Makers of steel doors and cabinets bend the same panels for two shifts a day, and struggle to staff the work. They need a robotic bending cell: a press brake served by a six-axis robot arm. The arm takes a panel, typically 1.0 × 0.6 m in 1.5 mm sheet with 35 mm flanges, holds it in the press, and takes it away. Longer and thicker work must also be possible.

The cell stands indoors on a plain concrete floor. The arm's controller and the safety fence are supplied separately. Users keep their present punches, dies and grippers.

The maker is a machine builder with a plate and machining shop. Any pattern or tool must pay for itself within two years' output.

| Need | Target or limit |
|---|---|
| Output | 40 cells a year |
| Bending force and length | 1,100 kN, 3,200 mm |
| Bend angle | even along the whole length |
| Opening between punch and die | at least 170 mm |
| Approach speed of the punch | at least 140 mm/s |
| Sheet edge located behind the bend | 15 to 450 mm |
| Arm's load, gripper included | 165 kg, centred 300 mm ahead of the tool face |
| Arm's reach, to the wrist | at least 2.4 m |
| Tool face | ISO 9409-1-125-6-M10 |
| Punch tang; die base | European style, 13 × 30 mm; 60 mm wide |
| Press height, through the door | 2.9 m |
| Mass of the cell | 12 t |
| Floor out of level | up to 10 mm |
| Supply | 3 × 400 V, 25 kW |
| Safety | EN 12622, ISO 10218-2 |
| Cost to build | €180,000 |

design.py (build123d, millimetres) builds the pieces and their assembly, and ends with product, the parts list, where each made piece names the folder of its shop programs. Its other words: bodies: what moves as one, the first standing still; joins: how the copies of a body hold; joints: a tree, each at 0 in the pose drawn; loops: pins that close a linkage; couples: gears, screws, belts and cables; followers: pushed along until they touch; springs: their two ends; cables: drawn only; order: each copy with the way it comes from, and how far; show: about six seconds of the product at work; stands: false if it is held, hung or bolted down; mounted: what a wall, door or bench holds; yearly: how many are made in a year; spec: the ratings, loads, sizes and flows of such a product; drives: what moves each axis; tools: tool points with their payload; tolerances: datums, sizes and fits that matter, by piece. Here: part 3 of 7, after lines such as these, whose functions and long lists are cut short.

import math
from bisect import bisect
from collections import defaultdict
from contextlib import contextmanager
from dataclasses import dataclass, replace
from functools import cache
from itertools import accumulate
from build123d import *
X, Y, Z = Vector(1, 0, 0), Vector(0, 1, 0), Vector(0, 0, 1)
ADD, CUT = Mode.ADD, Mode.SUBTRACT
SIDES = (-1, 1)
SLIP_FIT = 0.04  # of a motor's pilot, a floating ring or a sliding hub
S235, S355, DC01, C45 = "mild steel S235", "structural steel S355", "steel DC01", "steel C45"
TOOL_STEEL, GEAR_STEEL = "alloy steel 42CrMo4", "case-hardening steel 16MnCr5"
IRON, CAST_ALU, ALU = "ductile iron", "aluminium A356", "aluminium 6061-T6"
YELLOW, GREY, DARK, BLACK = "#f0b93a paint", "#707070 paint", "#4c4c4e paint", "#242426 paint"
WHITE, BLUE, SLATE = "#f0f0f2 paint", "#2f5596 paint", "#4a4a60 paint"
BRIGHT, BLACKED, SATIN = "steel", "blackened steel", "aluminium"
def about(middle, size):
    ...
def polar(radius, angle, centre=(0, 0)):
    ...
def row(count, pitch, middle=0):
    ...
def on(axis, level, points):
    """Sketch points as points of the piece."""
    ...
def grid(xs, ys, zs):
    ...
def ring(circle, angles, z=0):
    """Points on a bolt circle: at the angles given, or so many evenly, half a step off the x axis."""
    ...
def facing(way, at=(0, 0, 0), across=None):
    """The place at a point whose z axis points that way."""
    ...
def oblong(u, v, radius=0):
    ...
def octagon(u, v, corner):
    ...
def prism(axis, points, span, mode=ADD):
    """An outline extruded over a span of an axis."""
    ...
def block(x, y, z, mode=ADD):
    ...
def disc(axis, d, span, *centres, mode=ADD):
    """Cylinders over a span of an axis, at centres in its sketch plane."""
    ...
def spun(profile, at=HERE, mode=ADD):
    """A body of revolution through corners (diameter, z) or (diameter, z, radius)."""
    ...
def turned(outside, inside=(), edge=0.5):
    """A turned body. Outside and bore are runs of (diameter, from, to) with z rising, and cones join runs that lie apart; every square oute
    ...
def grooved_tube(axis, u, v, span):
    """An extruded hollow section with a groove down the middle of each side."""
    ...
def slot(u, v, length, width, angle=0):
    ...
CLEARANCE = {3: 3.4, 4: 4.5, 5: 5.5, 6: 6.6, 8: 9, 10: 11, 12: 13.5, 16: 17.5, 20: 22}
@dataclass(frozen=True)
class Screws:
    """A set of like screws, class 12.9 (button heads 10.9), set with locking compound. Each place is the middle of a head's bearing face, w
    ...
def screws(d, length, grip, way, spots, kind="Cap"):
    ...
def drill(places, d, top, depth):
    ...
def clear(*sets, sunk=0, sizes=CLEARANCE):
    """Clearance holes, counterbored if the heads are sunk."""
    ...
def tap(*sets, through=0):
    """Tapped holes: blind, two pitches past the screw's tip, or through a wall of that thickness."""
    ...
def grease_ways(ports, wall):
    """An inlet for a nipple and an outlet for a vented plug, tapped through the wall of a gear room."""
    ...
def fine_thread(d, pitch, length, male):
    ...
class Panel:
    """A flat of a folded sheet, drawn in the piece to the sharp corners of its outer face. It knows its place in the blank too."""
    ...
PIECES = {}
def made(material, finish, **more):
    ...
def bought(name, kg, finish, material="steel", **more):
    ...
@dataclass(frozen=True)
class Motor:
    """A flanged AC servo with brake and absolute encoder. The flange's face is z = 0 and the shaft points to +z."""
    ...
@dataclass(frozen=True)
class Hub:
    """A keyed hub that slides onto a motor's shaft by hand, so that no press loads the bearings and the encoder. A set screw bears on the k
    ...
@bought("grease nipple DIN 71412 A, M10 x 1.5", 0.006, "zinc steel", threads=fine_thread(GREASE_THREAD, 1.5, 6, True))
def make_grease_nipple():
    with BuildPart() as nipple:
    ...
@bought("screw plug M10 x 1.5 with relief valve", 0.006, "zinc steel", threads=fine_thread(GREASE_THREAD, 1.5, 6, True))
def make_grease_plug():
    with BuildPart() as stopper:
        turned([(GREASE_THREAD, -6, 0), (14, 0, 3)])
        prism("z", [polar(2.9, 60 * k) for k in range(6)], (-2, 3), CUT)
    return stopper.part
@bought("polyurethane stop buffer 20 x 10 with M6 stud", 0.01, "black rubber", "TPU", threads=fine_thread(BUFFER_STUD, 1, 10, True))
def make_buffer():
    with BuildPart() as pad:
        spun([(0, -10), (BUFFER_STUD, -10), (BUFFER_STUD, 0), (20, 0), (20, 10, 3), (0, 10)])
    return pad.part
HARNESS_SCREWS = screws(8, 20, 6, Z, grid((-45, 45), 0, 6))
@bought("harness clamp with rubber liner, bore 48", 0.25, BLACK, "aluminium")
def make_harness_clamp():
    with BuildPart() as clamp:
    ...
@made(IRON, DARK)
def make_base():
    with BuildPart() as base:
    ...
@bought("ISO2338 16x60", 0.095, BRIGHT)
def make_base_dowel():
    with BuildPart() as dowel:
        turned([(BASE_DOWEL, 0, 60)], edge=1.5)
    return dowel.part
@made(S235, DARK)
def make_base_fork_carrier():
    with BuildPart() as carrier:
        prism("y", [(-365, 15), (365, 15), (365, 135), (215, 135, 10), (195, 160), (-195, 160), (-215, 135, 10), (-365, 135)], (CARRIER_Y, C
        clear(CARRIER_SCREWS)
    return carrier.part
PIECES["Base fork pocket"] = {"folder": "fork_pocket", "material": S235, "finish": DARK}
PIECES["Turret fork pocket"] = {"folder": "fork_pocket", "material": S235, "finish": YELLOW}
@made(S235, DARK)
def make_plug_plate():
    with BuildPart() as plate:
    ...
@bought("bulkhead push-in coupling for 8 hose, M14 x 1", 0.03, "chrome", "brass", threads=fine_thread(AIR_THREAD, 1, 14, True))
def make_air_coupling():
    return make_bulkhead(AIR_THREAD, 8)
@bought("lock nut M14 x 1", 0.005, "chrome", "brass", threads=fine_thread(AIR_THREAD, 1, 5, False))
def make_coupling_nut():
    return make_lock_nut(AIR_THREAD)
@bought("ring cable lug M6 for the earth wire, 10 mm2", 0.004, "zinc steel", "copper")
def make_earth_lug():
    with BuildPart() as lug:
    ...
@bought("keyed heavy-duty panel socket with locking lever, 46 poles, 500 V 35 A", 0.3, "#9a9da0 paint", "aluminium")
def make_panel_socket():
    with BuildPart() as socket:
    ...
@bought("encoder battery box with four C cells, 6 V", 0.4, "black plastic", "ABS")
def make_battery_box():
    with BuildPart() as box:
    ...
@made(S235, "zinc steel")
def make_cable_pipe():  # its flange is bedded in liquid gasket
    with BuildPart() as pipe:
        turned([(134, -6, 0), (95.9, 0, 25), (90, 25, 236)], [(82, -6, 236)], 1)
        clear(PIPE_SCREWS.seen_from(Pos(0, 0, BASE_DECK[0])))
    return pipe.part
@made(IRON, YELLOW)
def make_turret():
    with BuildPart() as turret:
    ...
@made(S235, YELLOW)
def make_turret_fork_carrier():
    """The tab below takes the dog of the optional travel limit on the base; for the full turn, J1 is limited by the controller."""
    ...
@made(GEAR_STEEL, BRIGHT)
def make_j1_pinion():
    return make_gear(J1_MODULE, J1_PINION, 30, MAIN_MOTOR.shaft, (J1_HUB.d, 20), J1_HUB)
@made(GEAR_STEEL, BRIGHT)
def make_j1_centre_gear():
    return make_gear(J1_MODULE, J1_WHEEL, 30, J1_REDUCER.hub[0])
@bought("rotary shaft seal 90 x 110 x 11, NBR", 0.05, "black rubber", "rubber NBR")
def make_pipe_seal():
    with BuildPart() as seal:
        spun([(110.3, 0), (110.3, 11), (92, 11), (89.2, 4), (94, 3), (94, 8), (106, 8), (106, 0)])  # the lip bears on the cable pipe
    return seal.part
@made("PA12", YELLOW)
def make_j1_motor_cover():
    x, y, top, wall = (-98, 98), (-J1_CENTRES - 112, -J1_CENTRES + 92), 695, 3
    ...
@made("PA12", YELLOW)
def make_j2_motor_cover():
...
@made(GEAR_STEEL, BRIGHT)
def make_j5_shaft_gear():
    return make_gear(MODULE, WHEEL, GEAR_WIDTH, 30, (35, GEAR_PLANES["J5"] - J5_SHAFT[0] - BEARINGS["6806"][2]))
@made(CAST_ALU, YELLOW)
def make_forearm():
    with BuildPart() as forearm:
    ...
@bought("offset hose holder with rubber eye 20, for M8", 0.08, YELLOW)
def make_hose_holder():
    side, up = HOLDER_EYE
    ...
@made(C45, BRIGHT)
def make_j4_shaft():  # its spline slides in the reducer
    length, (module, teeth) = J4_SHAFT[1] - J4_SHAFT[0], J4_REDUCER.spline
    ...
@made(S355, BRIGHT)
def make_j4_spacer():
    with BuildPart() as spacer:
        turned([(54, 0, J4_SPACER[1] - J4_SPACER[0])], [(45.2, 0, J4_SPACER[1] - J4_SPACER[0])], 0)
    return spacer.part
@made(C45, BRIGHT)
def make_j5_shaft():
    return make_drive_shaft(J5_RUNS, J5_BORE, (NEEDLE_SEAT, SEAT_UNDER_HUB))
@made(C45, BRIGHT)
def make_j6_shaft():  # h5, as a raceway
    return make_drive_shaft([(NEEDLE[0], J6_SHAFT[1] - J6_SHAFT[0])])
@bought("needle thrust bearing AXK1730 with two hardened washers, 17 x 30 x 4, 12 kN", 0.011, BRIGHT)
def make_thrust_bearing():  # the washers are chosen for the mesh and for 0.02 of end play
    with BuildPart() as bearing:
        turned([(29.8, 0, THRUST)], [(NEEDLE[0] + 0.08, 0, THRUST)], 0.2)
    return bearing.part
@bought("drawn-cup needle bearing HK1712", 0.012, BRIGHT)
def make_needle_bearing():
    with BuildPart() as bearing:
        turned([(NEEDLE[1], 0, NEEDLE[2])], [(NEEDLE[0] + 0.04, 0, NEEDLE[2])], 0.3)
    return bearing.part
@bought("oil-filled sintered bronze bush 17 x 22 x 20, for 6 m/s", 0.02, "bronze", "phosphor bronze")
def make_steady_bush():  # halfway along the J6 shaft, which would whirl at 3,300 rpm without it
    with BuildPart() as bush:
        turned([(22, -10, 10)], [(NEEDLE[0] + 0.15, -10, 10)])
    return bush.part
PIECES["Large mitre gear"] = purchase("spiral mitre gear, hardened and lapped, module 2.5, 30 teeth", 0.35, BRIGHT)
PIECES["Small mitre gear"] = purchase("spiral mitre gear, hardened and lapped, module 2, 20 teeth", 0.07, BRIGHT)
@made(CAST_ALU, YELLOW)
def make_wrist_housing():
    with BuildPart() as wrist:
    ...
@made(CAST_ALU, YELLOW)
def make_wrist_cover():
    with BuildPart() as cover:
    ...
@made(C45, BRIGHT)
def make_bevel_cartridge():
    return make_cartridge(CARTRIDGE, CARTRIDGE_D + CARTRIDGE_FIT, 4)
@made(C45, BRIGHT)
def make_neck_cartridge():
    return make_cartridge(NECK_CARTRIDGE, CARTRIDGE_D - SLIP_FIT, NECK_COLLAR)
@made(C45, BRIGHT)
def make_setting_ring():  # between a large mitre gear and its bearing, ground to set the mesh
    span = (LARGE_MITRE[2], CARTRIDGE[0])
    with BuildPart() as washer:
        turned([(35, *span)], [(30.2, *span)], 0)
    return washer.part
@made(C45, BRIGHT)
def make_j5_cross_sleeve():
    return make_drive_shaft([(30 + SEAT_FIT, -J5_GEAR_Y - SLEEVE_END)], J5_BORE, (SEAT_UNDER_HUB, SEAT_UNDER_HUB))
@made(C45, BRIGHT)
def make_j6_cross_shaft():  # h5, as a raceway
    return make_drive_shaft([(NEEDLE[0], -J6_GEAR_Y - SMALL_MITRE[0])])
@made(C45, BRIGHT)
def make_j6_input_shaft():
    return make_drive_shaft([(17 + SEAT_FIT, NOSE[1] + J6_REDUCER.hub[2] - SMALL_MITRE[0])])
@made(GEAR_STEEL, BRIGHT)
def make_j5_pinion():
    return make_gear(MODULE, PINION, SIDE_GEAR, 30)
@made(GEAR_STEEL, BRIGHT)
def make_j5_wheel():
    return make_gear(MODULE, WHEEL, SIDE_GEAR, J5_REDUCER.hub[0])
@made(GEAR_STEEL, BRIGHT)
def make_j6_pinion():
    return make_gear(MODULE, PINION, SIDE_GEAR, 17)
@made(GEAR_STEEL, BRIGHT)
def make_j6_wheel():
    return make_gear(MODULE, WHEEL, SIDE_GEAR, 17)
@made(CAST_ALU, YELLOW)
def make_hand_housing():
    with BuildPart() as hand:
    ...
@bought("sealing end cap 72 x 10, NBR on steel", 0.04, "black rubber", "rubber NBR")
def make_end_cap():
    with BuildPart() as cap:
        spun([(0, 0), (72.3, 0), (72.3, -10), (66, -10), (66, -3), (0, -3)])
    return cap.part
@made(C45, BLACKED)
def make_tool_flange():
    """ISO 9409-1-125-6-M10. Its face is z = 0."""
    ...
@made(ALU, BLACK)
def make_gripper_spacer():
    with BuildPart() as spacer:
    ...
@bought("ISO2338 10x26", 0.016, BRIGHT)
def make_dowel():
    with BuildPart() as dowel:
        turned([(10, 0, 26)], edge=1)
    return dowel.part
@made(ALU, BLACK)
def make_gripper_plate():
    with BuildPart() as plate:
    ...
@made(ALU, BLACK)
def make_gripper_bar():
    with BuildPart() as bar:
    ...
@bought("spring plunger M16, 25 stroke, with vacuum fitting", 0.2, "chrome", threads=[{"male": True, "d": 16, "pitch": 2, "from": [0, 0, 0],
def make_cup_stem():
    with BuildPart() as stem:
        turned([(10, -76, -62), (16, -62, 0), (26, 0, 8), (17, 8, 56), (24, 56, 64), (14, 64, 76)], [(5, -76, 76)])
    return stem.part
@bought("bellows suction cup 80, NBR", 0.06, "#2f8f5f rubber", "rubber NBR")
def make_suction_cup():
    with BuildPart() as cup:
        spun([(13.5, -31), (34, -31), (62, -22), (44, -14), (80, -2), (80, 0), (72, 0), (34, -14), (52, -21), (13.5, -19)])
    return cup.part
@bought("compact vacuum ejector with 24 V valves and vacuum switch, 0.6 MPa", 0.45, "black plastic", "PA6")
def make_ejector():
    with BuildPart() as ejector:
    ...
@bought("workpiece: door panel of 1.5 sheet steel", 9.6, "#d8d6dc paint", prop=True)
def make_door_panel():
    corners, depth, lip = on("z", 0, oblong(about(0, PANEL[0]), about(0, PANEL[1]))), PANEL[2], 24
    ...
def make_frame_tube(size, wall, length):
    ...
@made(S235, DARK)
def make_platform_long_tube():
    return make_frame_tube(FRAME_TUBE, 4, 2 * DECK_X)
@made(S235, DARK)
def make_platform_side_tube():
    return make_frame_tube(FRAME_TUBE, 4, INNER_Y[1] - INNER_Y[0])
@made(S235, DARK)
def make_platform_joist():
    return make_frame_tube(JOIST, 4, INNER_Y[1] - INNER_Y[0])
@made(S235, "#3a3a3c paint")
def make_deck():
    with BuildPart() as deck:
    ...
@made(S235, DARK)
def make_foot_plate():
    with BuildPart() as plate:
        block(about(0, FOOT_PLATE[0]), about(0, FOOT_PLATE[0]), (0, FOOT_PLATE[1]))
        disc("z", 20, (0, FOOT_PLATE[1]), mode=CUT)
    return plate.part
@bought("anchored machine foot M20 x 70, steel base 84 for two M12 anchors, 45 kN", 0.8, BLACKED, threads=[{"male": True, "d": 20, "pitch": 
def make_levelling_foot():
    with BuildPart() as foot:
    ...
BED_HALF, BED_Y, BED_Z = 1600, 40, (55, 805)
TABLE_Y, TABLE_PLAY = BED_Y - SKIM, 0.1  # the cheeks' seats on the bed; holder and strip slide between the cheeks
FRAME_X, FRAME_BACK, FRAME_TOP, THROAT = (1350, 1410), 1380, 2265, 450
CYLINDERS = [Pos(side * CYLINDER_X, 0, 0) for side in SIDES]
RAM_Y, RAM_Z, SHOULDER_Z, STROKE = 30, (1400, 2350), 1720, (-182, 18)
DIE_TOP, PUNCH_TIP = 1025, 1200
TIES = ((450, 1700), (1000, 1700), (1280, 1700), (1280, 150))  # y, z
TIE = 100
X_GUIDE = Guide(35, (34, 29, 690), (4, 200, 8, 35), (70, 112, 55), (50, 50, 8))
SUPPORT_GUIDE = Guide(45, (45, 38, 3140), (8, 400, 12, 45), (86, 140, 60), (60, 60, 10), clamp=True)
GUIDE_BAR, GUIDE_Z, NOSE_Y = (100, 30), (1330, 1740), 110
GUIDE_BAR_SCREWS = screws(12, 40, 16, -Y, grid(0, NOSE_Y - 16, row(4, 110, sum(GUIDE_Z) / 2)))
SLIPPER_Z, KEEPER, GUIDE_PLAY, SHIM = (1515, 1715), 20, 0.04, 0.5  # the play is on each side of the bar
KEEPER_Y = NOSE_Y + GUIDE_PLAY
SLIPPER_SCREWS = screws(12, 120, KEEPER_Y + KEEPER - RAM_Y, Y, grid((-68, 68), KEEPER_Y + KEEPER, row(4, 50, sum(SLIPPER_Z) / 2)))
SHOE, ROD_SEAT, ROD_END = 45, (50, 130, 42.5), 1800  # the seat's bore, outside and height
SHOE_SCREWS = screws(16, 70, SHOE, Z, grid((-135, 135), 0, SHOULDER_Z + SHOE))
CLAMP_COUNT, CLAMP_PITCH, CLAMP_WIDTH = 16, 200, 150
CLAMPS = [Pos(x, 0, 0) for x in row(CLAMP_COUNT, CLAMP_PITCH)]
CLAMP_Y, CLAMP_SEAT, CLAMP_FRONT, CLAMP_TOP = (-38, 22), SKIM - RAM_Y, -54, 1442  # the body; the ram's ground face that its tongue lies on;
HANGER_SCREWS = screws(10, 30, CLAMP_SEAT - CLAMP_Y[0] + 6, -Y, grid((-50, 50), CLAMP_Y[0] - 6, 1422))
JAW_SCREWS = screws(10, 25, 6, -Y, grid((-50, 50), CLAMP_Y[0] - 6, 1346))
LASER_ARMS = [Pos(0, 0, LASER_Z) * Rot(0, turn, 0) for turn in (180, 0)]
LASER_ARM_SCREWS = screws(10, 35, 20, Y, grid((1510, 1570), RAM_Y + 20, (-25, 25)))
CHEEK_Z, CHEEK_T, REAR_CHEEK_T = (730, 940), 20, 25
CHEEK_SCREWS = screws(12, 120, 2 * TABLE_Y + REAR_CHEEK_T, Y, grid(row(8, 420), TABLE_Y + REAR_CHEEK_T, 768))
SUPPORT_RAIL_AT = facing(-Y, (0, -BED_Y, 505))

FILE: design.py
END_STOP_SCREW = screws(6, 50, 42, Z, [(0, 0, 42)])
SUPPORT_STOPS = [SUPPORT_RAIL_AT * Pos(side * 1585, 0, 0) for side in SIDES]
GAUGE_Y, GAUGE_TRAVEL, GAUGE_Z, SCREW_Z = 400, (-40, 460), 700, 590
GAUGE_SIDES = [facing(X * -side, (side * FRAME_X[0], GAUGE_Y + sum(GAUGE_TRAVEL) / 2, 0), Y * -side) for side in SIDES]  # y is up, z is inward
GAUGE_PLATE_SCREWS = screws(12, 40, 20, Z, grid((-240, 0, 240), (530, 760), 20))
BELT_MOTOR_AT = facing(Y, (0, 195, SCREW_Z))
BELT_BRACKET_SCREWS = screws(8, 20, 6, Y, grid((-40, 40), BED_Y + 6, 470))
CROWN_DRIVE_SCREWS = screws(8, 25, 12, X, grid(BED_HALF + 12, (-22, 20), 780))
FILLERS = [Pos(0, 0, 520) * Rot(0, turn, 0) for turn in (180, 0)]
FILLER_SCREWS = screws(6, 16, 2, Y, grid(1570, BED_Y + 2, (-160, 0, 160)), "Button")
GUARD_X, GUARD_Y, GUARD_Z = 1930, (-105, 600), (205, 1715)
HOOD_BACK, STAY_Z = 220, 2135
STAYS = [Pos(0, 0, STAY_Z) * Rot(0, turn, 0) for turn in (180, 0)]
HOOK_PLATE = 40
STAY_SCREWS = screws(6, 16, 3, X, grid(FRAME_X[1] + HOOK_PLATE + 3, HOOD_BACK + 24, (-250, 0, 250)), "Button")
CABINET_Y, CABINET_Z = (600, 1050), (623, 1727)
CABINET_WALLS = [Pos(0, sum(CABINET_Y) / 2, sum(CABINET_Z) / 2) * Rot(turn, 0, 0) for turn in (0, 180)]
CABINET_SCREWS = screws(6, 16, 2, X, grid(FRAME_X[1] + 2, -205, (-480, 0, 480)), "Button")
PANEL_AT = facing(X, (FRAME_X[1] + 6, sum(CABINET_Y) / 2, 0))  # the face of the cabinet's mounting plate; y is up
PANEL_SCREWS = screws(8, 20, 6, Z, grid((-170, 170), (675, 1675), 0))
MAIN_EARTH = screws(6, 16, 7, Z, [(-110, 678, 1)])  # through the mounting plate into bare frame
SWIVEL_AT, CABLE_WAY, PENDANT_WAY = Pos(1490, 900, 2000), (955, 880), (900, 1890)
CABLE_BORE, PENDANT_BORE = 80, 25
DUCT_X, DUCT_Y, DUCT_Z, DUCT_FOOT = 1560, about(SWIVEL_AT.position.Y, 300), (CABINET_Z[1] + 4, 1936), 24  # the box between the cabinet and the swivel
DUCT_SCREWS = screws(6, 16, 2, X, grid(FRAME_X[1] + 2, (DUCT_Y[0] - 14, DUCT_Y[1] + 14), (DUCT_Z[0] + 35, DUCT_Z[1] - 35)), "Button")
SWIVEL_SCREWS = screws(10, 30, 14, X, grid(FRAME_X[1] + 14 - 1490, (-62, 62), (-40, 40)))


def guard_screws(side):
    return screws(6, 16, 2, X * side, grid(side * (FRAME_X[1] + 2), GUARD_Y[1] - 22, (300, 900, 1600)), "Button")


WALL_STAY_Z, WALL_STAY = (260, 1660), 5
WALL_STAY_SCREWS = screws(8, 20, WALL_STAY, X, grid(FRAME_X[1] + WALL_STAY, (330, 520), 32))
WALL_STAYS = [[Pos(0, 0, z) * Rot(0, turn, 0) for z in WALL_STAY_Z] for turn in (180, 0)]
BRACKET, READER_Z, READER_OFFSET = 10, 1665, 75  # the scale brackets' thickness; the reader's height, and how far that is above the scale's middle
SCALE_SCREWS = screws(5, 35, 26, Z, grid((-165, 165), 0, 26))
BRACKET_GUIDE, BRACKET_BUSH = (290, 1425), (14, BRACKET + 0.6)  # the bush outstands a plate at the top of its tolerance


def scale_at(side):
    return facing(X * side, (side * (FRAME_X[1] + BRACKET), 185, READER_Z - READER_OFFSET), Z)


def bracket_screws(side):
    return screws(10, 30, BRACKET, Y, grid((side * 1470, side * 1505), BED_Y + BRACKET, (625, 675)))


def bracket_guide(side):
    return screws(8, 25, BRACKET_BUSH[1] + 3, X * side, [(side * (FRAME_X[1] + BRACKET_BUSH[1] + 3), *BRACKET_GUIDE)])


# ---------------------------------------------------------------- Welded frame
# The hooks, the guide seats and the long edges of bed and ram are cut oversize and ground
# The frame is welded in a jig that takes the guide seats and the bed's top as its datums.

BARREL_D, HOOK_Z, HOOK_TOP, HOOK_BACK, HOOK_RELIEF, NOSE_TOP = 240, 2290, 2520, 190, 70, 1760
FRAME_SEATS = (((-BARREL_D / 2, HOOK_Z), (HOOK_BACK - HOOK_RELIEF, HOOK_Z)), ((NOSE_Y, GUIDE_Z[0]), (NOSE_Y, NOSE_TOP)))


def hook(underside):
    """From the top, round the nose and over the cylinder to the corner behind it."""
    return [(400, HOOK_TOP), (-30, HOOK_TOP), (-BARREL_D / 2, 2430), (-BARREL_D / 2, underside), (HOOK_BACK, underside, HOOK_RELIEF)]

def make_side_frame(side):
    """The hook over the cylinder takes the bending force together with a plate on each side: 553 kN, at 180 MPa in the corner."""
    k, span = side > 0, sorted(side * x for x in FRAME_X)
    with BuildPart() as frame:
        prism("x", [(BED_Y, BED_Z[0]), (FRAME_BACK, BED_Z[0]), (FRAME_BACK, FRAME_TOP - 100), (FRAME_BACK - 90, FRAME_TOP), (560, FRAME_TOP, 100), *hook(HOOK_Z),
                    (HOOK_BACK, 1840, 60), (NOSE_Y, NOSE_TOP), (NOSE_Y, GUIDE_Z[0]), (160, GUIDE_Z[0]), (220, 1370, 60), (THROAT, 1370, 120), (THROAT, 800, 120), (130, 800), (70, 720, 10), (BED_Y, 720)], span)
        disc("x", 64, span, (1190, 2122), mode=CUT)  # lifting eye
        tap(GUIDE_BAR_SCREWS.at(CYLINDERS[k]), GAUGE_PLATE_SCREWS.at(GAUGE_SIDES[k]), guard_screws(side), WALL_STAY_SCREWS.at(*WALL_STAYS[k]), bracket_guide(side))
        if side > 0:
            disc("x", CABLE_BORE, span, CABLE_WAY, mode=CUT)  # from the cabinet into the frame
            disc("x", PENDANT_BORE, span, PENDANT_WAY, mode=CUT)
            tap(CABINET_SCREWS.at(*CABINET_WALLS), PANEL_SCREWS.at(PANEL_AT), MAIN_EARTH.at(PANEL_AT), SWIVEL_SCREWS.at(SWIVEL_AT), DUCT_SCREWS)
    return frame.part


SHELF_Z = (HOOK_Z + 2, HOOK_Z + 52)  # clear of the cylinder's cap, so that it bears on the frame's ground face alone


@made(S355, GREY)
def make_hook_plate():
    """Welded all round to each face of a side frame. The outer one carries the hood's stay."""
    with BuildPart() as plate:
        prism("x", [(500, 1820, 60), (500, 2330, 100), *hook(SHELF_Z[0]), (HOOK_BACK, 1870), (240, 1820)], about(0, HOOK_PLATE))
        drill(STAY_SCREWS.at(Pos(-FRAME_X[1] - HOOK_PLATE / 2, 0, STAY_Z)).places, STAY_SCREWS.d, -STAY_SCREWS.grip, HOOK_PLATE)
    return plate.part


@made(S355, GREY)
def make_left_side_frame():
    return make_side_frame(-1)


@made(S355, GREY)
def make_right_side_frame():
    return make_side_frame(1)


BED_LAND = (CHEEK_Z[0] - 5, BED_Z[1])


@made(S355, BLACK)
def make_bed():
    with BuildPart() as bed:
        block(about(0, 2 * BED_HALF), about(0, 2 * BED_Y), BED_Z)
        for side in SIDES:
            block(about(0, 2 * BED_HALF), (side * TABLE_Y, side * BED_Y), BED_LAND, CUT)
        drill(CHEEK_SCREWS.places, CLEARANCE[12], 0, CHEEK_SCREWS.grip)
        tap(SUPPORT_GUIDE.rail_screws.at(SUPPORT_RAIL_AT), END_STOP_SCREW.at(*SUPPORT_STOPS), BELT_BRACKET_SCREWS, CROWN_DRIVE_SCREWS, FILLER_SCREWS.at(*FILLERS), *map(bracket_screws, SIDES))
    return bed.part


PRESS_FEET = [Pos(side * 1342, y, 0) * Rot(0, 0, turn) for side in SIDES for y, turn in ((-15, 0), (FRAME_BACK - 35, 180))]
JACK_SCREW = screws(20, 90, 35, Z, [(0, -62, 90)], "Hex")


@made(S355, DARK)
def make_press_foot():
    with BuildPart() as foot:
        prism("z", octagon(about(0, 526), about(0, 196), 20), (0, BED_Z[0]))
        tap(JACK_SCREW, through=BED_Z[0])
        disc("z", 26, (0, BED_Z[0]), (-190, -62), (190, -62), mode=CUT)  # anchor bolts
    return foot.part


TIE_CLAMP = facing(-Y, (0, -TIE / 2, TIE / 2))
REAR_GUARDS = [Pos(x, TIES[2][0] + TIE / 2, 0) for x in row(4, 674)]
REAR_GUARD_SCREWS = screws(6, 16, 2, Y, grid((-280, 280), 2, (TIES[3][1] + TIE / 2, TIES[2][1] + TIE / 2)), "Button")


@made(S235, DARK)
def make_tank_tie():
    return make_frame_tube(TIE, 6, 2 * FRAME_X[0])


@made(S235, DARK)
def make_rear_tie():
    with BuildPart() as tie:
        add(make_tank_tie())
        lower = replace(REAR_GUARD_SCREWS, places=REAR_GUARD_SCREWS.places[::2])
        tap(lower.at(*REAR_GUARDS).seen_from(Pos(0, *TIES[3])), HARNESS_SCREWS.at(TIE_CLAMP), through=6)
    return tie.part


@made(S235, BLACK)
def make_rear_apron():
    with BuildPart() as apron:
        block(about(0, 2 * FRAME_X[0]), (1260, 1280), (2010, FRAME_TOP - 8))
    return apron.part


BARREL_Z, BORE, ROD = (1875, 2200), 160, 150
CAP_CIRCLE, CAP_SINK = 200, 22
CAP_SCREWS = screws(20, 110, HOOK_Z - CAP_SINK - BARREL_Z[1], Z, ring(CAP_CIRCLE, 4, HOOK_Z - CAP_SINK))  # in the cylinder's own frame
HANGING_SCREWS = screws(20, 180, SHELF_Z[1] - BARREL_Z[1], Z, ring(CAP_CIRCLE, (0, 180), SHELF_Z[1]))  # take the place of two of them
TURNED_IN = [place * Rot(0, 0, angle) for place, angle in zip(CYLINDERS, (45, 135))]  # the ports look inward and back


@made(S355, GREY)
def make_cylinder_shelf():
    """An ear beside the hook. A long screw through it draws the cylinder up against the hook, and takes 138 kN when the piston is at the end of its stroke."""
    with BuildPart() as shelf:
        root = (FRAME_X[1] - FRAME_X[0]) / 2 + HOOK_PLATE
        prism("z", [(root, -70), (135, -40, 20), (135, 40, 20), (root, 70)], SHELF_Z)
        disc("z", 24, SHELF_Z, (CAP_CIRCLE / 2, 0), mode=CUT)
    return shelf.part


# ---------------------------------------------------------------- Ram, guides and cylinders

RAM_LAND, RAM_NECK = (RAM_Z[0], CLAMP_TOP + 3), (1190, 25)  # half the width between the cylinders, and the radius at its foot


@made(S355, WHITE)
def make_ram():
    half = [(BED_HALF, RAM_Z[0]), (BED_HALF, SHOULDER_Z), (RAM_NECK[0], SHOULDER_Z, RAM_NECK[1]), (RAM_NECK[0], RAM_Z[1], 20)]
    with BuildPart() as ram:
        prism("y", half + [(-x, *rest) for x, *rest in half[::-1]], about(0, 2 * RAM_Y))
        block(about(0, 2 * BED_HALF), (-RAM_Y, CLAMP_SEAT), RAM_LAND, CUT)
        tap(HANGER_SCREWS.at(*CLAMPS), SLIPPER_SCREWS.at(*CYLINDERS), SHOE_SCREWS.at(*CYLINDERS), LASER_ARM_SCREWS.at(*LASER_ARMS))
        drill([facing(-Y, (side * 1140, -RAM_Y, 1570)) for side in SIDES], 12, 0, 24)  # for the shipping brace
    return ram.part


@made(C45, BRIGHT)
def make_guide_bar():
    with BuildPart() as bar:
        block(about(0, GUIDE_BAR[0]), (NOSE_Y - GUIDE_BAR[1], NOSE_Y), GUIDE_Z)
        clear(GUIDE_BAR_SCREWS, sunk=14)
    return bar.part


def reader_screws(side):
    return screws(6, 16, 6, X * side, grid(side * 91, (45, 75), READER_Z))


SLIPPER_PORTS = [facing(X * side, (side * 85, NOSE_Y - 20, sum(SLIPPER_Z) / 2)) for side in SIDES]
SLIPPER_FLOOR = NOSE_Y - GUIDE_BAR[1] - GUIDE_PLAY


@made("cast iron", BRIGHT)
def make_guide_slipper():
    with BuildPart() as slipper:
        block(about(0, 170), (RAM_Y, KEEPER_Y - SHIM), SLIPPER_Z)
        block(about(0, GUIDE_BAR[0] + 0.2), (SLIPPER_FLOOR, KEEPER_Y), SLIPPER_Z, CUT)
        clear(SLIPPER_SCREWS)
        tap(*(reader_screws(side) for side in SIDES))
        grease_ways(SLIPPER_PORTS, 35)
    return slipper.part


KEEPERS = [Pos(0, 0, sum(SLIPPER_Z) / 2) * Rot(0, turn, 0) for turn in (180, 0)]


@made("phosphor bronze", "bronze")
def make_guide_keeper():
    with BuildPart() as keeper:
        block((33, 85), (KEEPER_Y, KEEPER_Y + KEEPER), about(0, SLIPPER_Z[1] - SLIPPER_Z[0]))
        clear(SLIPPER_SCREWS.seen_from(KEEPERS[1]))
    return keeper.part


@made("stainless steel 304", BRIGHT)
def make_guide_shim():  # sets the keeper's play, and is changed for a thinner one as the guide wears
    with BuildPart() as shim:
        block((52, 84), (KEEPER_Y - SHIM, KEEPER_Y), about(0, SLIPPER_Z[1] - SLIPPER_Z[0]))
        clear(SLIPPER_SCREWS.seen_from(KEEPERS[1]))
    return shim.part


ROD_SPIGOT, SEAT_BASE = 12, ROD_END - ROD_SEAT[2]
ROD_SCREW = screws(20, 80, ROD_END - ROD_SPIGOT - SHOULDER_Z - 21, -Z, [(0, 0, SHOULDER_Z + 21)])  # carries the ram, and gives to the seat's 3 mrad of tilt


@made(S355, BLACKED)
def make_rod_shoe():
    with BuildPart() as shoe:
        block(about(0, 320), about(0, 145), (SHOULDER_Z, SHOULDER_Z + SHOE))
        disc("z", ROD_SEAT[1] + 0.2, (SEAT_BASE, SHOULDER_Z + SHOE), mode=CUT)
        clear(SHOE_SCREWS)
        clear(ROD_SCREW, sunk=21)
    return shoe.part


ROD_SEAT_UNIT = "spherical plain thrust bearing GE50-AX, 50 x 130 x 42.5, 1,400 kN"


def rod_seat_ball(mode):
    with Locations((0, 0, SEAT_BASE + 72)):
        Sphere(69.5, mode=mode)


@bought(ROD_SEAT_UNIT, 1.5, BRIGHT)
def make_seat_cup():
    with BuildPart() as cup:
        turned([(ROD_SEAT[1], SEAT_BASE, SEAT_BASE + 32)], [(70, SEAT_BASE, SEAT_BASE + 32)], 1)
        rod_seat_ball(CUT)
    return cup.part


@bought(ROD_SEAT_UNIT, 1.6, BRIGHT)
def make_seat_ball():
    with BuildPart() as ball:
        turned([(120, SEAT_BASE, ROD_END)], [(ROD_SEAT[0], SEAT_BASE, ROD_END)], 1)
        rod_seat_ball(Mode.INTERSECT)
    return ball.part


GLAND_Z, GLAND_STOP, GLAND_SPIGOT, CAP_STOP = BARREL_Z[0] - 40, BARREL_Z[0] + 35, 174, BARREL_Z[1] - 15
GLAND_SCREWS = screws(12, 60, 40, -Z, ring(208, 12, GLAND_Z))
PISTON_D, GLAND_BORE, GUIDE_STRIP = BORE - 0.4, ROD + 0.4, 1.5  # the metal stays 0.2 clear; the guide strips carry
PISTON_Z = (GLAND_STOP - STROKE[0], CAP_STOP - STROKE[1])  # it lands on the gland's end at 280 MPa
PISTON_SEAL, ROD_SEAL, WIPER, SEAL_SQUEEZE = (146, 2139, 2149), (166, 1850, 1862), (158, 1839, 1845), 1.1
PISTON_GUIDES, ROD_GUIDES, STRIP_WIDTH = (2124, 2154), (1868, 1892), 10
O_RING, O_RING_GROOVE, O_RING_Z = 3.5, (2.8, 4.8), (BARREL_Z[0] + 12, BARREL_Z[1] - 8)  # squeezed by 20%; in the gland and the cap
BACK_UP, SPIGOT_RELIEF = 1.4, 0.5  # a back-up ring's width; the room over the gland's end, so that its flange alone seats
BACK_UP_Z = [z + side * (O_RING_GROOVE[1] + BACK_UP) / 2 for z, side in zip(O_RING_Z, SIDES)]  # on the air side of each O-ring
ROD_PORT, CAP_FLAT, OIL_WAY = facing(X, (BARREL_D / 2, 0, 1922)), 106, 50  # the falling ram draws 190 l/min into each cylinder, at 1.6 m/s
VALVE_AT = facing(X, (CAP_FLAT, 0, (BARREL_Z[1] + HOOK_Z) / 2))
VALVE_LENGTH, VALVE_DEPTH = 140, 130
VALVE_SCREWS = screws(12, 160, VALVE_LENGTH, Z, grid((-38, 38), (-25, 25), VALVE_LENGTH))
OIL_WAYS = ((OIL_WAY, CAP_FLAT, VALVE_AT), (OIL_WAY, VALVE_AT.position.Z - CAP_STOP, facing(-Z, (0, 0, CAP_STOP))))  # through the cap: diameter, depth, mouth


def grooved(d, low, high, *grooves):
    """Runs of one diameter, with grooves of (diameter, from, to) between them."""
    ends = [low, *(z for groove in grooves for z in groove[1:]), high]
    return sorted([(d, *span) for span in zip(ends[::2], ends[1::2])] + list(grooves), key=lambda run: run[1])


def spigot(bore, low, high, k):
    """With one groove for an O-ring and its back-up ring."""
    edges = (*about(O_RING_Z[k], O_RING_GROOVE[1]), *about(BACK_UP_Z[k], BACK_UP))
    return grooved(bore - 0.05, low, high, (bore - 2 * O_RING_GROOVE[0], min(edges), max(edges)))


@made(S355, GREY)
def make_cylinder_barrel():
    """The piston goes in from below, past the port and up a cone of 15 degrees."""
    (low, high), floor = BARREL_Z, GLAND_STOP + SPIGOT_RELIEF
    with BuildPart() as barrel_:
        turned([(BARREL_D, low, high)], [(GLAND_SPIGOT + 2, low), (GLAND_SPIGOT, low + 3, floor), (BORE + 6, floor, GLAND_STOP + 22), (BORE, GLAND_STOP + 33, high - 3), (BORE + 2, high)], 1)
        tap(CAP_SCREWS, GLAND_SCREWS)
        drill([ROD_PORT], UNION_THREAD, 1, 39)
    return barrel_.part


@made(S355, GREY)
def make_cylinder_cap():
    with BuildPart() as cap:
        turned([*spigot(BORE, CAP_STOP, BARREL_Z[1], 1), (BARREL_D, BARREL_Z[1], HOOK_Z)])
        block((CAP_FLAT, BARREL_D), about(0, BARREL_D), (BARREL_Z[1], HOOK_Z), CUT)
        clear(CAP_SCREWS, sunk=CAP_SINK)
        tap(VALVE_SCREWS.at(VALVE_AT))
        for d, depth, place in OIL_WAYS:
            drill([place], d, 1, depth + 1)
    return cap.part


@made(C45, BRIGHT)
def make_cylinder_gland():
    strips = [(ROD + 2 * GUIDE_STRIP, z, z + STRIP_WIDTH) for z in ROD_GUIDES]
    with BuildPart() as gland:
        turned([(BARREL_D, GLAND_Z, BARREL_Z[0]), *spigot(GLAND_SPIGOT, BARREL_Z[0], GLAND_STOP, 0)], grooved(GLAND_BORE, GLAND_Z, GLAND_STOP, WIPER, ROD_SEAL, *strips), 0.2)
        clear(GLAND_SCREWS)
    return gland.part


@made(C45, "chrome")
def make_piston_rod():
    first, second = ((BORE - 2 * GUIDE_STRIP, z, z + STRIP_WIDTH) for z in PISTON_GUIDES)
    with BuildPart() as rod:
        turned([(ROD_SEAT[0] - SLIP_FIT, ROD_END - ROD_SPIGOT, ROD_END), (ROD - 5, ROD_END), (ROD, ROD_END + 9, PISTON_Z[0]), *grooved(PISTON_D, *PISTON_Z, first, PISTON_SEAL, second)], edge=0.2)
        tap(ROD_SCREW)
    return rod.part


def make_guide_strip(inside, outside):
    with BuildPart() as strip:
        turned([(outside, 0.1, STRIP_WIDTH - 0.1)], [(inside, 0.1, STRIP_WIDTH - 0.1)], 0)
    return strip.part


@bought("guide tape of bronze-filled PTFE, 9.8 x 1.5, cut for a 160 bore", 0.02, "#8a6a3c plastic", "PTFE", flexible=True)
def make_piston_guide():
    return make_guide_strip(BORE - 2 * GUIDE_STRIP, BORE - 0.06)


@bought("guide tape of bronze-filled PTFE, 9.8 x 1.5, cut for a 150 rod", 0.02, "#8a6a3c plastic", "PTFE", flexible=True)
def make_rod_guide():
    return make_guide_strip(ROD + 0.06, ROD + 2 * GUIDE_STRIP)


def seal_ring(groove, lip):
    """A compact seal as it is moulded: wide on the groove's floor, and tapering to its lip."""
    floor, low, high = groove
    waist = floor + (lip - floor) / 4
    spun([(floor, low + 0.4), (waist, low + 0.4), (lip, 0.7 * low + 0.3 * high), (lip, 0.3 * low + 0.7 * high), (waist, high - 0.4), (floor, high - 0.4)])


@bought("piston seal 160 x 146 x 10, NBR", 0.04, "black rubber", "rubber NBR")
def make_piston_seal():
    with BuildPart() as seal:
        seal_ring(PISTON_SEAL, BORE + 2 * SEAL_SQUEEZE)
    return seal.part


@bought("rod seal 150 x 166 x 12, NBR", 0.05, "black rubber", "rubber NBR")
def make_rod_seal():
    with BuildPart() as seal:
        seal_ring(ROD_SEAL, ROD - 2 * SEAL_SQUEEZE)
    return seal.part


@bought("rod wiper 150 x 158 x 6, NBR", 0.015, "black rubber", "rubber NBR")
def make_rod_wiper():
    with BuildPart() as wiper:
        seal_ring(WIPER, ROD - SEAL_SQUEEZE)
    return wiper.part


def make_o_ring(bore):
    with BuildPart() as seal:
        Torus((bore - 6 + O_RING) / 2, O_RING / 2)
    return seal.part


@bought("ORING 154x3.5", 0.006, "black rubber", "rubber NBR")
def make_cylinder_ring():
    return make_o_ring(BORE)


@bought("ORING 168x3.5", 0.006, "black rubber", "rubber NBR")
def make_gland_ring():
    return make_o_ring(GLAND_SPIGOT)


def make_back_up_ring(bore):
    with BuildPart() as back_up:
        turned([(bore, *about(0, BACK_UP))], [(bore - 2 * O_RING_GROOVE[0], *about(0, BACK_UP))], 0)
    return back_up.part


@bought("spiral back-up ring 154.4 x 160 x 1.4, PTFE", 0.004, "white plastic", "PTFE", flexible=True)
def make_cap_backup_ring():
    return make_back_up_ring(BORE)


@bought("spiral back-up ring 168.4 x 174 x 1.4, PTFE", 0.005, "white plastic", "PTFE", flexible=True)
def make_gland_backup_ring():
    return make_back_up_ring(GLAND_SPIGOT)


NIPPLE = (76, 66)  # of the prefill lines: 0.9 m/s


@bought("weld nipple 76 x 5 for a suction hose", 0.5, BRIGHT)
def make_weld_nipple():
    with BuildPart() as nipple:
        turned([(NIPPLE[0] - 0.1, -20, 45)], [(NIPPLE[1], -20, 45)])
    return nipple.part


UNION_THREAD, UNION_SEAT, PIPE = 18, 18, (16, 2, 40)  # the pipe's outside, wall and bend
VALVE_PORT = facing(-Y, (0, -VALVE_DEPTH, 110))  # in the block's frame
PREFILL_PORT = Pos(0, -84, VALVE_LENGTH)


@bought("cutting-ring union for 16 pipe, M18 x 1.5 taper, sealing in the thread, 400 bar", 0.11, "zinc steel", threads=fine_thread(UNION_THREAD, 1.5, 14, True))
def make_pipe_union():
    with BuildPart() as union:
        disc("z", UNION_THREAD, (-14, 12))
        for flats, span in ((24, (0, 10)), (30, (12, 30))):
            prism("z", [polar(flats / math.sqrt(3), 60 * k) for k in range(6)], span)
        disc("z", PIPE[0] - 2 * PIPE[1], (-14, UNION_SEAT), mode=CUT)
        disc("z", PIPE[0], (UNION_SEAT, 30), mode=CUT)
    return union.part


PIPE_ENDS = [(place * Pos(0, 0, UNION_SEAT)).position for place in (ROD_PORT, VALVE_AT * VALVE_PORT)]


@made(S235, "zinc steel")
def make_holding_pipe():
    """The oil that holds the ram up stands in steel all the way to the holding valve."""
    start, end = PIPE_ENDS
    with BuildPart() as pipe:
        with BuildLine() as path:
            FilletPolyline(start, (end.X, 0, start.Z), end, radius=PIPE[2])
        with BuildSketch(Plane(start, z_dir=X)):
            Circle(PIPE[0] / 2)
            Circle(PIPE[0] / 2 - PIPE[1], mode=CUT)
        sweep(path=path.wire())
    return pipe.part


@bought("cylinder valve block with face seal: servo valve, monitored holding and safety valves, prefill valve DN50, 24 V, 320 bar", 22, BLACKED,
        threads=[{**Screws(20, 0, 0, (VALVE_PORT,)).threads(18)[0], "d": UNION_THREAD, "pitch": 1.5}])
def make_valve_block():
    with BuildPart() as valve:
        block(about(0, 100), about(0, 76), (0, 20))
        block(about(0, 100), (-VALVE_DEPTH, 38), (20, VALVE_LENGTH))
        block((-35, 35), (38, 88), (84, 130))  # servo valve
        disc("y", 44, (88, 160), (0, 107))
        disc("z", NIPPLE[0], (VALVE_LENGTH, VALVE_LENGTH + 45), (0, PREFILL_PORT.position.Y))
        disc("z", NIPPLE[1], (VALVE_LENGTH, VALVE_LENGTH + 45), (0, PREFILL_PORT.position.Y), mode=CUT)
        disc("z", OIL_WAY, (0, 15), mode=CUT)
        drill([VALVE_PORT], UNION_THREAD, 0, 18)
        clear(VALVE_SCREWS)
    return valve.part


def make_scale_bracket(side):
    """A C that comes up from the bed round the throat and carries no load, so that the scale reads punch against die however the frame springs."""
    x, low, high = side * FRAME_X[1], READER_Z - READER_OFFSET - 180, READER_Z - READER_OFFSET + 180
    c = on("x", x, [(BED_Y, 600), (550, 600), (550, 1470), (212, 1470), (212, high), (158, high), (158, low - 30), (455, low - 30), (455, 700), (BED_Y, 700)])
    bracket = Panel(BRACKET, c, X * side)
    bracket.flange(c[-1], c[0], X * side * 115)
    bracket.window(on("x", x, oblong(about(BRACKET_GUIDE[0], BRACKET_BUSH[0] + 3), about(BRACKET_GUIDE[1], BRACKET_BUSH[0] + 10))), 6)
    bracket.clear(bracket_screws(side))
    bracket.pierce([p * Pos(0, 0, -SCALE_SCREWS.grip) for p in SCALE_SCREWS.at(scale_at(side)).places], SCALE_SCREWS.d)
    return bracket.fold()


@made(S235, GREY)
def make_left_scale_bracket():
    return make_scale_bracket(-1)


@made(S235, GREY)
def make_right_scale_bracket():
    return make_scale_bracket(1)


@bought("flanged distance bush 9 x 14 x 10.6, flange 30 x 3", 0.025, "bronze", "phosphor bronze")
def make_bracket_bush():  # the bracket slides under its flange
    d, length = BRACKET_BUSH
    with BuildPart() as bush:
        turned([(d, -length - 3, -3), (30, -3, 0)], [(CLEARANCE[8], -length - 3, 0)])
    return bush.part


SCALE_UNIT = "sealed linear scale, 0.005 mm, 270 travel"
READER_SCREWS = screws(5, 16, 6, Z, grid(about(READER_OFFSET, 24), 0, 51))


@bought(SCALE_UNIT, 0.6, SATIN, "aluminium")
def make_scale_body():
    with BuildPart() as body:
        block(about(0, 350), about(0, 30), (0, 26))
        block(about(0, 310), about(0, 8), (12, 26), CUT)
        clear(SCALE_SCREWS)
    return body.part


@bought(SCALE_UNIT, 0.1, BLACK, "aluminium", threads=READER_SCREWS.threads())
def make_scale_reader():
    with BuildPart() as reader:
        block(about(READER_OFFSET, 56), about(0, 30), (27, 45))
        block(about(READER_OFFSET, 40), about(0, 7.9), (13, 27))
        tap(READER_SCREWS)
    return reader.part


@made(S235, "zinc steel")
def make_reader_arm():
    with BuildPart() as arm:
        prism("x", oblong((32, 200), about(READER_Z, 50), 5), (85, 91))
        clear(reader_screws(1), READER_SCREWS.at(scale_at(1)).seen_from(CYLINDERS[1]))
    return arm.part


# ---------------------------------------------------------------- Clamps and tools: European style tang, 13 x 30, its seat 7 from the tip

TANG_Y, TANG_Z, PUNCH_LENGTH = (-20, -7), (1300, 1330), 400
TOOL_ANGLE = 82  # of punch and vee: a right angle is overbent against springback
SAFETY_GROOVE, BLADE_Y = (1312, 1321), (-10, 4)  # the blade's thin back passes a return lip
CLAMP_WEDGE, CLAMP_TAPER, WEDGE_SEAT = 110, 1 / 100, 1362  # the wedge sets each clamp 0.2 up or down
CLAMP_WEDGE_SCREW, WEDGE_SLOT = screws(8, 20, CLAMP_SEAT - CLAMP_Y[0], -Y, [(0, CLAMP_Y[0], 1373)]), 50


def over_wedge_seat(length):
    return [(-length / 2, WEDGE_SEAT - CLAMP_TAPER * length / 2), (length / 2, WEDGE_SEAT + CLAMP_TAPER * length / 2)]


@made(C45, BRIGHT)
def make_clamp_body():
    """Its tongue is screwed to the ram's face, and the bending force goes up through the wedge into the ram's edge."""
    width = about(0, CLAMP_WIDTH)
    with BuildPart() as body:
        block(width, CLAMP_Y, (TANG_Z[0], CLAMP_TOP - 2))
        prism("y", [*over_wedge_seat(CLAMP_WIDTH), (width[1], CLAMP_TOP), (width[0], CLAMP_TOP)], (CLAMP_SEAT, CLAMP_Y[1]), CUT)
        block(width, (CLAMP_Y[0], TANG_Y[1]), (TANG_Z[0], TANG_Z[1] + 1), CUT)
        prism("y", slot(0, CLAMP_WEDGE_SCREW.places[0].position.Z, WEDGE_SLOT, CLEARANCE[8]), (CLAMP_Y[0], CLAMP_SEAT), CUT)
        clear(HANGER_SCREWS)
        tap(JAW_SCREWS)
    return body.part


@made(C45, BLACKED)
def make_clamp_wedge():
    with BuildPart() as wedge:
        prism("y", [*over_wedge_seat(CLAMP_WEDGE), (CLAMP_WEDGE / 2, RAM_Z[0]), (-CLAMP_WEDGE / 2, RAM_Z[0])], (CLAMP_SEAT, CLAMP_SEAT + 50))
        tap(CLAMP_WEDGE_SCREW)
    return wedge.part


@made(C45, "#505052 paint")
def make_clamp_hanger():
    """Spreads its screws' grip over the body's tongue."""
    with BuildPart() as hanger:
        block(about(0, CLAMP_WIDTH), (CLAMP_FRONT, CLAMP_Y[0]), (1386, CLAMP_TOP))
        clear(HANGER_SCREWS, sunk=10)
    return hanger.part


@made(C45, "#505052 paint")
def make_clamp_jaw():
    """It rocks on its heel and squeezes the tang; its tooth hangs the punch by the safety groove."""
    tang, heel = TANG_Y[0], CLAMP_Y[0]
    with BuildPart() as jaw:
        prism("x", [(CLAMP_FRONT, 1293), (tang, 1293), (tang, 1313), (tang + 2, 1313), (tang + 2, SAFETY_GROOVE[1]), (tang, SAFETY_GROOVE[1]), (tang, 1329), (heel - 0.5, 1329), (heel - 0.5, 1353), (heel, 1353),
                    (heel, 1361), (CLAMP_FRONT, 1361)], about(0, CLAMP_WIDTH))
        clear(JAW_SCREWS, sunk=10)
    return jaw.part


@made(TOOL_STEEL, BRIGHT)
def make_punch():
    (front, back), shoulder = TANG_Y, 10
    flanks = [(y, PUNCH_TIP + (abs(y) - 0.5) / math.tan(math.radians(TOOL_ANGLE / 2))) for y in BLADE_Y]
    with BuildPart() as punch:
        prism("x", [flanks[0], (-0.5, PUNCH_TIP), (0.5, PUNCH_TIP), flanks[1], (BLADE_Y[1], 1260), (shoulder, 1260), (shoulder, TANG_Z[0]), (back, TANG_Z[0]), (back, TANG_Z[1]), (front, TANG_Z[1]),
                    (front, SAFETY_GROOVE[1]), (front + 3, SAFETY_GROOVE[1]), (front + 3, SAFETY_GROOVE[0]), (front, SAFETY_GROOVE[0]), (front, 1285), (BLADE_Y[0], 1285)], about(0, PUNCH_LENGTH - 0.2))
    return punch.part


DIE, DIE_LENGTH, VEE = 60, 420, 16
HOLDER_Z, HOLDER_HALF = (905, DIE_TOP - DIE), 4 * DIE_LENGTH


@made(TOOL_STEEL, BRIGHT)
def make_die():
    """A single V 16 on the 60 base: 2 mm steel over the whole length takes 520 kN."""
    with BuildPart() as die:
        block(about(0, DIE_LENGTH - 0.2), about(0, DIE), (DIE_TOP - DIE, DIE_TOP))
        prism("x", [(-VEE / 2, DIE_TOP), (0, DIE_TOP - VEE / 2 / math.tan(math.radians(TOOL_ANGLE / 2))), (VEE / 2, DIE_TOP)], about(0, DIE_LENGTH), CUT)
    return die.part


CLIPS = [Pos(x, 0, 0) for x in row(17, CLAMP_PITCH)] + [Pos(x, 0, 0) * Rot(0, 0, 180) for x in row(8, DIE_LENGTH)]
HOLDER_Y, CLIP_Y = TABLE_Y - TABLE_PLAY, -BED_Y - 8
CLIP_SCREW = screws(8, 20, -CLIP_Y - HOLDER_Y, -Y, [(0, CLIP_Y, 954)])
STRIP, WEDGE, WEDGE_PITCH, WEDGE_SLOPE, CROWN_TRAVEL = 12, (270, 60, 44), 330, 1 / 20, 40
WEDGES = ("Centre wedge", "Inner wedge", "Middle wedge", "Outer wedge", "End wedge")
WEDGE_SLOPES = {name: WEDGE_SLOPE * (1 - (k / 4) ** 2) for k, name in enumerate(WEDGES)}  # a parabola up to 2 high; bed and ram part by 0.9 at 1,100 kN
WEDGE_X = {name: sorted({-k * WEDGE_PITCH, k * WEDGE_PITCH}) for k, name in enumerate(WEDGES)}
WEDGE_SCREWS = screws(8, 35, 25, Z, grid((-90, 90), 0, 25))
UNDER, OVER = Pos(0, 0, BED_Z[1] + STRIP), Pos(0, 0, HOLDER_Z[0]) * Rot(0, 180, 0)
LOWER_WEDGES, UPPER_WEDGES = ([Pos(x, 0, 0) * level for x in row(9, WEDGE_PITCH)] for level in (UNDER, OVER))
HOLDER_PINS = screws(12, 20, 0, -Y, grid((-1290, 1290), -HOLDER_Y, 917))
PULL_SCREWS = screws(8, 20, 10, Z, grid((1500, 1530), 0, BED_Z[1] + STRIP + 10))
COVER_STRIPS = [Pos(x, 0, 0) for x in row(3, 790)]
COVER_STRIP_SCREWS = screws(5, 12, 4, -Y, grid((-85, 85), -TABLE_Y - CHEEK_T - 4, 902), "Button")


@made(C45, BLACKED)
def make_die_clip():
    with BuildPart() as clip:
        prism("x", [(CLIP_Y, 944), (-HOLDER_Y, 944), (-HOLDER_Y, HOLDER_Z[1] + 0.5), (-DIE / 2, HOLDER_Z[1] + 0.5), (-DIE / 2, 974), (CLIP_Y, 974)], about(0, 42))
        clear(CLIP_SCREW)
    return clip.part


@made(C45, BRIGHT)
def make_die_holder():
    with BuildPart() as holder:
        block(about(0, 2 * HOLDER_HALF), about(0, 2 * HOLDER_Y), HOLDER_Z)
        tap(CLIP_SCREW.at(*CLIPS), WEDGE_SCREWS.at(*UPPER_WEDGES), HOLDER_PINS)
    return holder.part


def make_table_cheek(side):
    with BuildPart() as cheek:
        span = (TABLE_Y, TABLE_Y + REAR_CHEEK_T) if side > 0 else (-TABLE_Y - CHEEK_T, -TABLE_Y)
        block(about(0, 2 * BED_HALF), span, CHEEK_Z)
        if side > 0:
            clear(CHEEK_SCREWS)
        else:
            tap(CHEEK_SCREWS, through=CHEEK_T)
            tap(COVER_STRIP_SCREWS.at(*COVER_STRIPS))
            disc("y", 8, span, *((side * x, 850) for x in (35, 620) for side in SIDES), mode=CUT)  # M8, for oiling the wedges
            for place in HOLDER_PINS.places:
                prism("y", slot(place.position.X, place.position.Z + 1, 20.4, 18.4, 90), span, CUT)
    return cheek.part


@made(S235, BRIGHT)
def make_front_cheek():
    return make_table_cheek(-1)


@made(S235, BRIGHT)
def make_rear_cheek():
    return make_table_cheek(1)


SCALE_TICKS, TICK = row(31, 100), (3, 23)


@made("stainless steel 304", "#f2f2f2 paint")
def make_bed_scale():
    front = -TABLE_Y - CHEEK_T - 2
    with BuildPart() as rule:
        block(about(0, 2 * BED_HALF), (front, front + 2), (CHEEK_Z[0], BED_Z[1]))
        with Locations(*((x, front, CHEEK_Z[0] + sum(TICK) / 2) for x in SCALE_TICKS)):
            Box(0.3, 0.6, TICK[1] - TICK[0], mode=CUT)
    return rule.part


@made(S235, "#77726e paint")
def make_wedge_cover():
    with BuildPart() as cover:
        block(about(0, 214), (-TABLE_Y - CHEEK_T - 4, -TABLE_Y - CHEEK_T), (888, 916))
        clear(COVER_STRIP_SCREWS)
    return cover.part


@made(S235, BRIGHT)
def make_crowning_strip():
    with BuildPart() as strip:
        block((-1550, 1550), about(0, 2 * HOLDER_Y), (BED_Z[1], BED_Z[1] + STRIP))
        tap(WEDGE_SCREWS.at(*LOWER_WEDGES), PULL_SCREWS, through=STRIP)
    return strip.part


def make_wedge(name):
    (length, width, height), slope = WEDGE, WEDGE_SLOPES[name]
    with BuildPart() as wedge:
        prism("y", [(-length / 2, 0), (length / 2, 0), (length / 2, height - slope * length / 2), (-length / 2, height + slope * length / 2)], about(0, width))
        clear(WEDGE_SCREWS, sunk=30)
    return wedge.part

for wedge_name in WEDGES:
    PIECES[wedge_name] = {"folder": wedge_name.lower().replace(" ", "_"), "material": C45, "finish": BRIGHT}


CROWN_UNIT = "self-locking screw actuator with 24 V gear motor and position sensor, 10 kN, 40 stroke"
CROWN_Z = 845


@bought(CROWN_UNIT, 5, GREY, "aluminium")
def make_crowning_drive():
    with BuildPart() as case:
        block((BED_HALF + 2, 1676), (-78, 38), (812, 898))
        block((1676, 1770), (-48, 38), (816, 894))
        block((BED_HALF, BED_HALF + 12), (-36, 36), (765, 815))
        disc("x", 20.1, (BED_HALF, 1620), (0, CROWN_Z), mode=CUT)
        disc("x", 36.1, (1620, 1640 + CROWN_TRAVEL), (0, CROWN_Z), mode=CUT)
        clear(CROWN_DRIVE_SCREWS)
    return case.part


@bought(CROWN_UNIT, 0.6, BRIGHT)
def make_crowning_rod():
    with BuildPart() as rod:
        block((1485, 1550), (-20, 20), (BED_Z[1] + STRIP, BED_Z[1] + STRIP + 10))
        block((1540, 1552), (-20, 20), (BED_Z[1] + STRIP + 1, CROWN_Z + 14))
        disc("x", 20, (1545, 1620), (0, CROWN_Z))
        disc("x", 36, (1620, 1640), (0, CROWN_Z))
        clear(PULL_SCREWS)
    return rod.part


# ---------------------------------------------------------------- Front supports: x is along the bed from each one's middle

SUPPORT_X, SUPPORT_BACK, SUPPORT_POST, SUPPORT_TIP = (-305, 700), -112, (60, 50), -600
SUPPORT_TOP, BRACE = (DIE_TOP - 40, DIE_TOP), ((SUPPORT_BACK - SUPPORT_POST[1], 690), (-457, DIE_TOP - 40))


@made(ALU, SATIN)
def make_support_plate():
    with BuildPart() as plate:
        prism("y", oblong(about(0, 100), (460, 655), 4), (SUPPORT_BACK, SUPPORT_BACK + 12))
        clear(SUPPORT_GUIDE.runner_screws(12).at(SUPPORT_RAIL_AT))
    return plate.part


@made(ALU, SATIN)
def make_support_post():
    with BuildPart() as post:
        grooved_tube("z", about(0, SUPPORT_POST[0]), (SUPPORT_BACK - SUPPORT_POST[1], SUPPORT_BACK), (560, SUPPORT_TOP[0]))
    return post.part


@made(ALU, "#6e6e70 paint")
def make_support_arm():
    with BuildPart() as arm:
        grooved_tube("y", about(0, SUPPORT_POST[0]), SUPPORT_TOP, (SUPPORT_TIP, -70))
    return arm.part


BRACE_LENGTH = math.dist(*BRACE)
BRACE_AT = facing(Vector(0, -1, 1).normalized(), (0, *BRACE[0]), X)


@made(ALU, "#6e6e70 paint")
def make_support_brace():
    with BuildPart() as brace:
        grooved_tube("z", about(0, 44), about(0, 44), (-30, BRACE_LENGTH + 30))
        prism("x", [(-25, -25), (25, 25), (25, -40), (-25, -40)], (-30, 30), CUT)
        prism("x", [(-25, BRACE_LENGTH + 25), (25, BRACE_LENGTH - 25), (25, BRACE_LENGTH + 40), (-25, BRACE_LENGTH + 40)], (-30, 30), CUT)
    return brace.part


@bought("star knob screw M10 x 85", 0.12, "black plastic", threads=[{"male": True, "d": 10, "pitch": 1.5, "from": [0, 0, 85], "to": [0, 0, 0]}])
def make_knob_screw():
    with BuildPart() as knob:
        disc("z", 10, (0, 85))
        disc("z", 20, (85, 98))
        prism("z", [(*polar(28 if k % 2 else 19, 36 * k), 5) for k in range(10)], (98, 110))
    return knob.part


@made(S235, BRIGHT)
def make_end_stop():
    with BuildPart() as stop:
        block(about(0, 30), about(0, 40), (0, 42))
        clear(END_STOP_SCREW)
    return stop.part


# ---------------------------------------------------------------- Back gauge

GAUGE_MOTOR = Motor("AC servo motor with brake and absolute encoder, 230 V 750 W, 2.4 Nm, 3000 rpm, long shaft", 2.6, 80, 70, 90, 6, 120, 19, 70, (6, 2.5))
X_RAIL_AT, SCREW_HEIGHT, CARRIAGE = Pos(0, GAUGE_Z, 20), 49, (75, 95)
LEAD, NUT_LENGTH, PULLEY_D, BELT_PLANES = 10, 80, 48, (249, 220)
SCREW_FLAT, ROLLER, ROLLER_THROW = 7, (32, 62), 8  # the flat that drives a ball screw; the tension rollers
BELT_T, ROLLER_SPOT = 2.5, (62, 6)  # beside and above the motor's axis: the roller goes on last, and takes up the 13 of slack that lets the belt over the flanges
ROLLERS = [facing(Y, (side * (ROLLER_SPOT[0] + ROLLER_THROW), BELT_MOTOR_AT.position.Y + 6, SCREW_Z + ROLLER_SPOT[1]), Z * side) for side in SIDES]  # at the middle of their throw
ROLLER_SCREW = screws(8, 80, ROLLER[1] + 6, Z, [(0, 0, ROLLER[1])])
SCREW_FREE = GAUGE_TRAVEL[1] - GAUGE_TRAVEL[0] + NUT_LENGTH  # between the bearing blocks
SCREW_BLOCKS = [Pos(side * (SCREW_FREE / 2 + 20), SCREW_Z, 20) for side in SIDES]
SCREW_BLOCK_SCREWS = screws(8, 55, 42, Z, grid(0, (-34, 34), 42))
BALL_NUT_SCREWS = screws(6, 20, 10, Z, grid((-28, 28), (SCREW_Z - 19, SCREW_Z + 19), CARRIAGE[0] + 10))
COLUMN_SCREWS = screws(8, 25, 12, Z, grid((-63, 63), (535, 640, 745), CARRIAGE[1] + 12))
COLUMN_X, LIFT, BEAM_Z, BEAM_Y, BEAM_HALF = FRAME_X[0] - CARRIAGE[1] - 50, (-60, 140), (860, 960), 70, 1300
BEAM_SCREWS = screws(6, 20, 14, -Z, grid((-62, 62), (-45, 45), BEAM_Z[0] - 14))
Z_RAILS = [Pos(0, side * 46, BEAM_Z[1]) for side in SIDES]
Z_STOPS = [Pos(side * 1255, 0, BEAM_Z[1]) for side in SIDES]
SLED_X, SLED, SLED_Z, FINGER_X = (40, 580), 360, (990, 1002), (-135, 135)
RACK_Z, RACK_PINION = (934, 956), 40
RACK_LENGTH, LEDGE = 2460, 20
PULLEY_HUB, PINION_HUB = Hub(GAUGE_MOTOR, PULLEY_D, 0, (5, 10)), Hub(GAUGE_MOTOR, 36, 39, (5, 6))
RACK_SCREWS = screws(6, 25, 14, Z, grid(row(7, 400), BEAM_Y + LEDGE / 2, RACK_Z[0] + 14))  # through its body, behind the teeth
TRAY_Z, TRAY, CHAIN_Y, CHAIN_D, CHAIN_EYE = 875, 3, 205, 24, 16  # the floor that the sleds' energy chains lie on
CHAIN_SCREWS = screws(5, 12, 3, Z, grid(0, (-24, 24), 3))
TRAY_ANCHORS, SLED_ANCHOR, TRAY_CLAMP = [Pos(side * 180, CHAIN_Y, TRAY_Z) for side in SIDES], Pos(0, CHAIN_Y, SLED_Z[1]), Pos(0, CHAIN_Y, TRAY_Z)
Z_MOTOR_AT = facing(-Z, (0, BEAM_Y + 24 + RACK_PINION / 2 + 0.2, SLED_Z[1]))
FINGER_SCREWS = screws(8, 50, 40, Z, grid(0, (-45, 45), SLED_Z[1] + 40))
TIP_Z, TIP_Y = (DIE_TOP + 0.5, DIE_TOP + 12.5), -350  # it rides over the die, to 10 from the bend line
TIP_SCREWS = screws(6, 25, 12, Z, grid((-16, 16), -225, TIP_Z[1]))
BALL_SCREW_UNIT, COLUMN_UNIT, RACK_UNIT = "ball screw 25 x 10 with its nut in a block", "guided servo lifting column with brake, 230 V 400 W, 2.5 kN, 200 stroke", "rack and pinion set, module 2, 20 teeth"


@made(S235, BLACKED)
def make_gauge_plate():
    with BuildPart() as plate:
        prism("z", oblong(about(0, 690), (505, 785), 8), (0, 20))
        clear(GAUGE_PLATE_SCREWS)
        tap(X_GUIDE.rail_screws.at(X_RAIL_AT), SCREW_BLOCK_SCREWS.at(*SCREW_BLOCKS), through=20)
    return plate.part


@bought("ball screw support unit, bore 17, centre height 29", 0.8, BLACKED)
def make_screw_block():
    with BuildPart() as support:
        prism("x", [(-43, 0), (43, 0), (43, 42), (25, 42), (25, 54), (-25, 54), (-25, 42), (-43, 42)], about(0, 40))
        disc("x", 17.05, about(0, 40), (0, SCREW_HEIGHT - 20), mode=CUT)
        clear(SCREW_BLOCK_SCREWS)
    return support.part
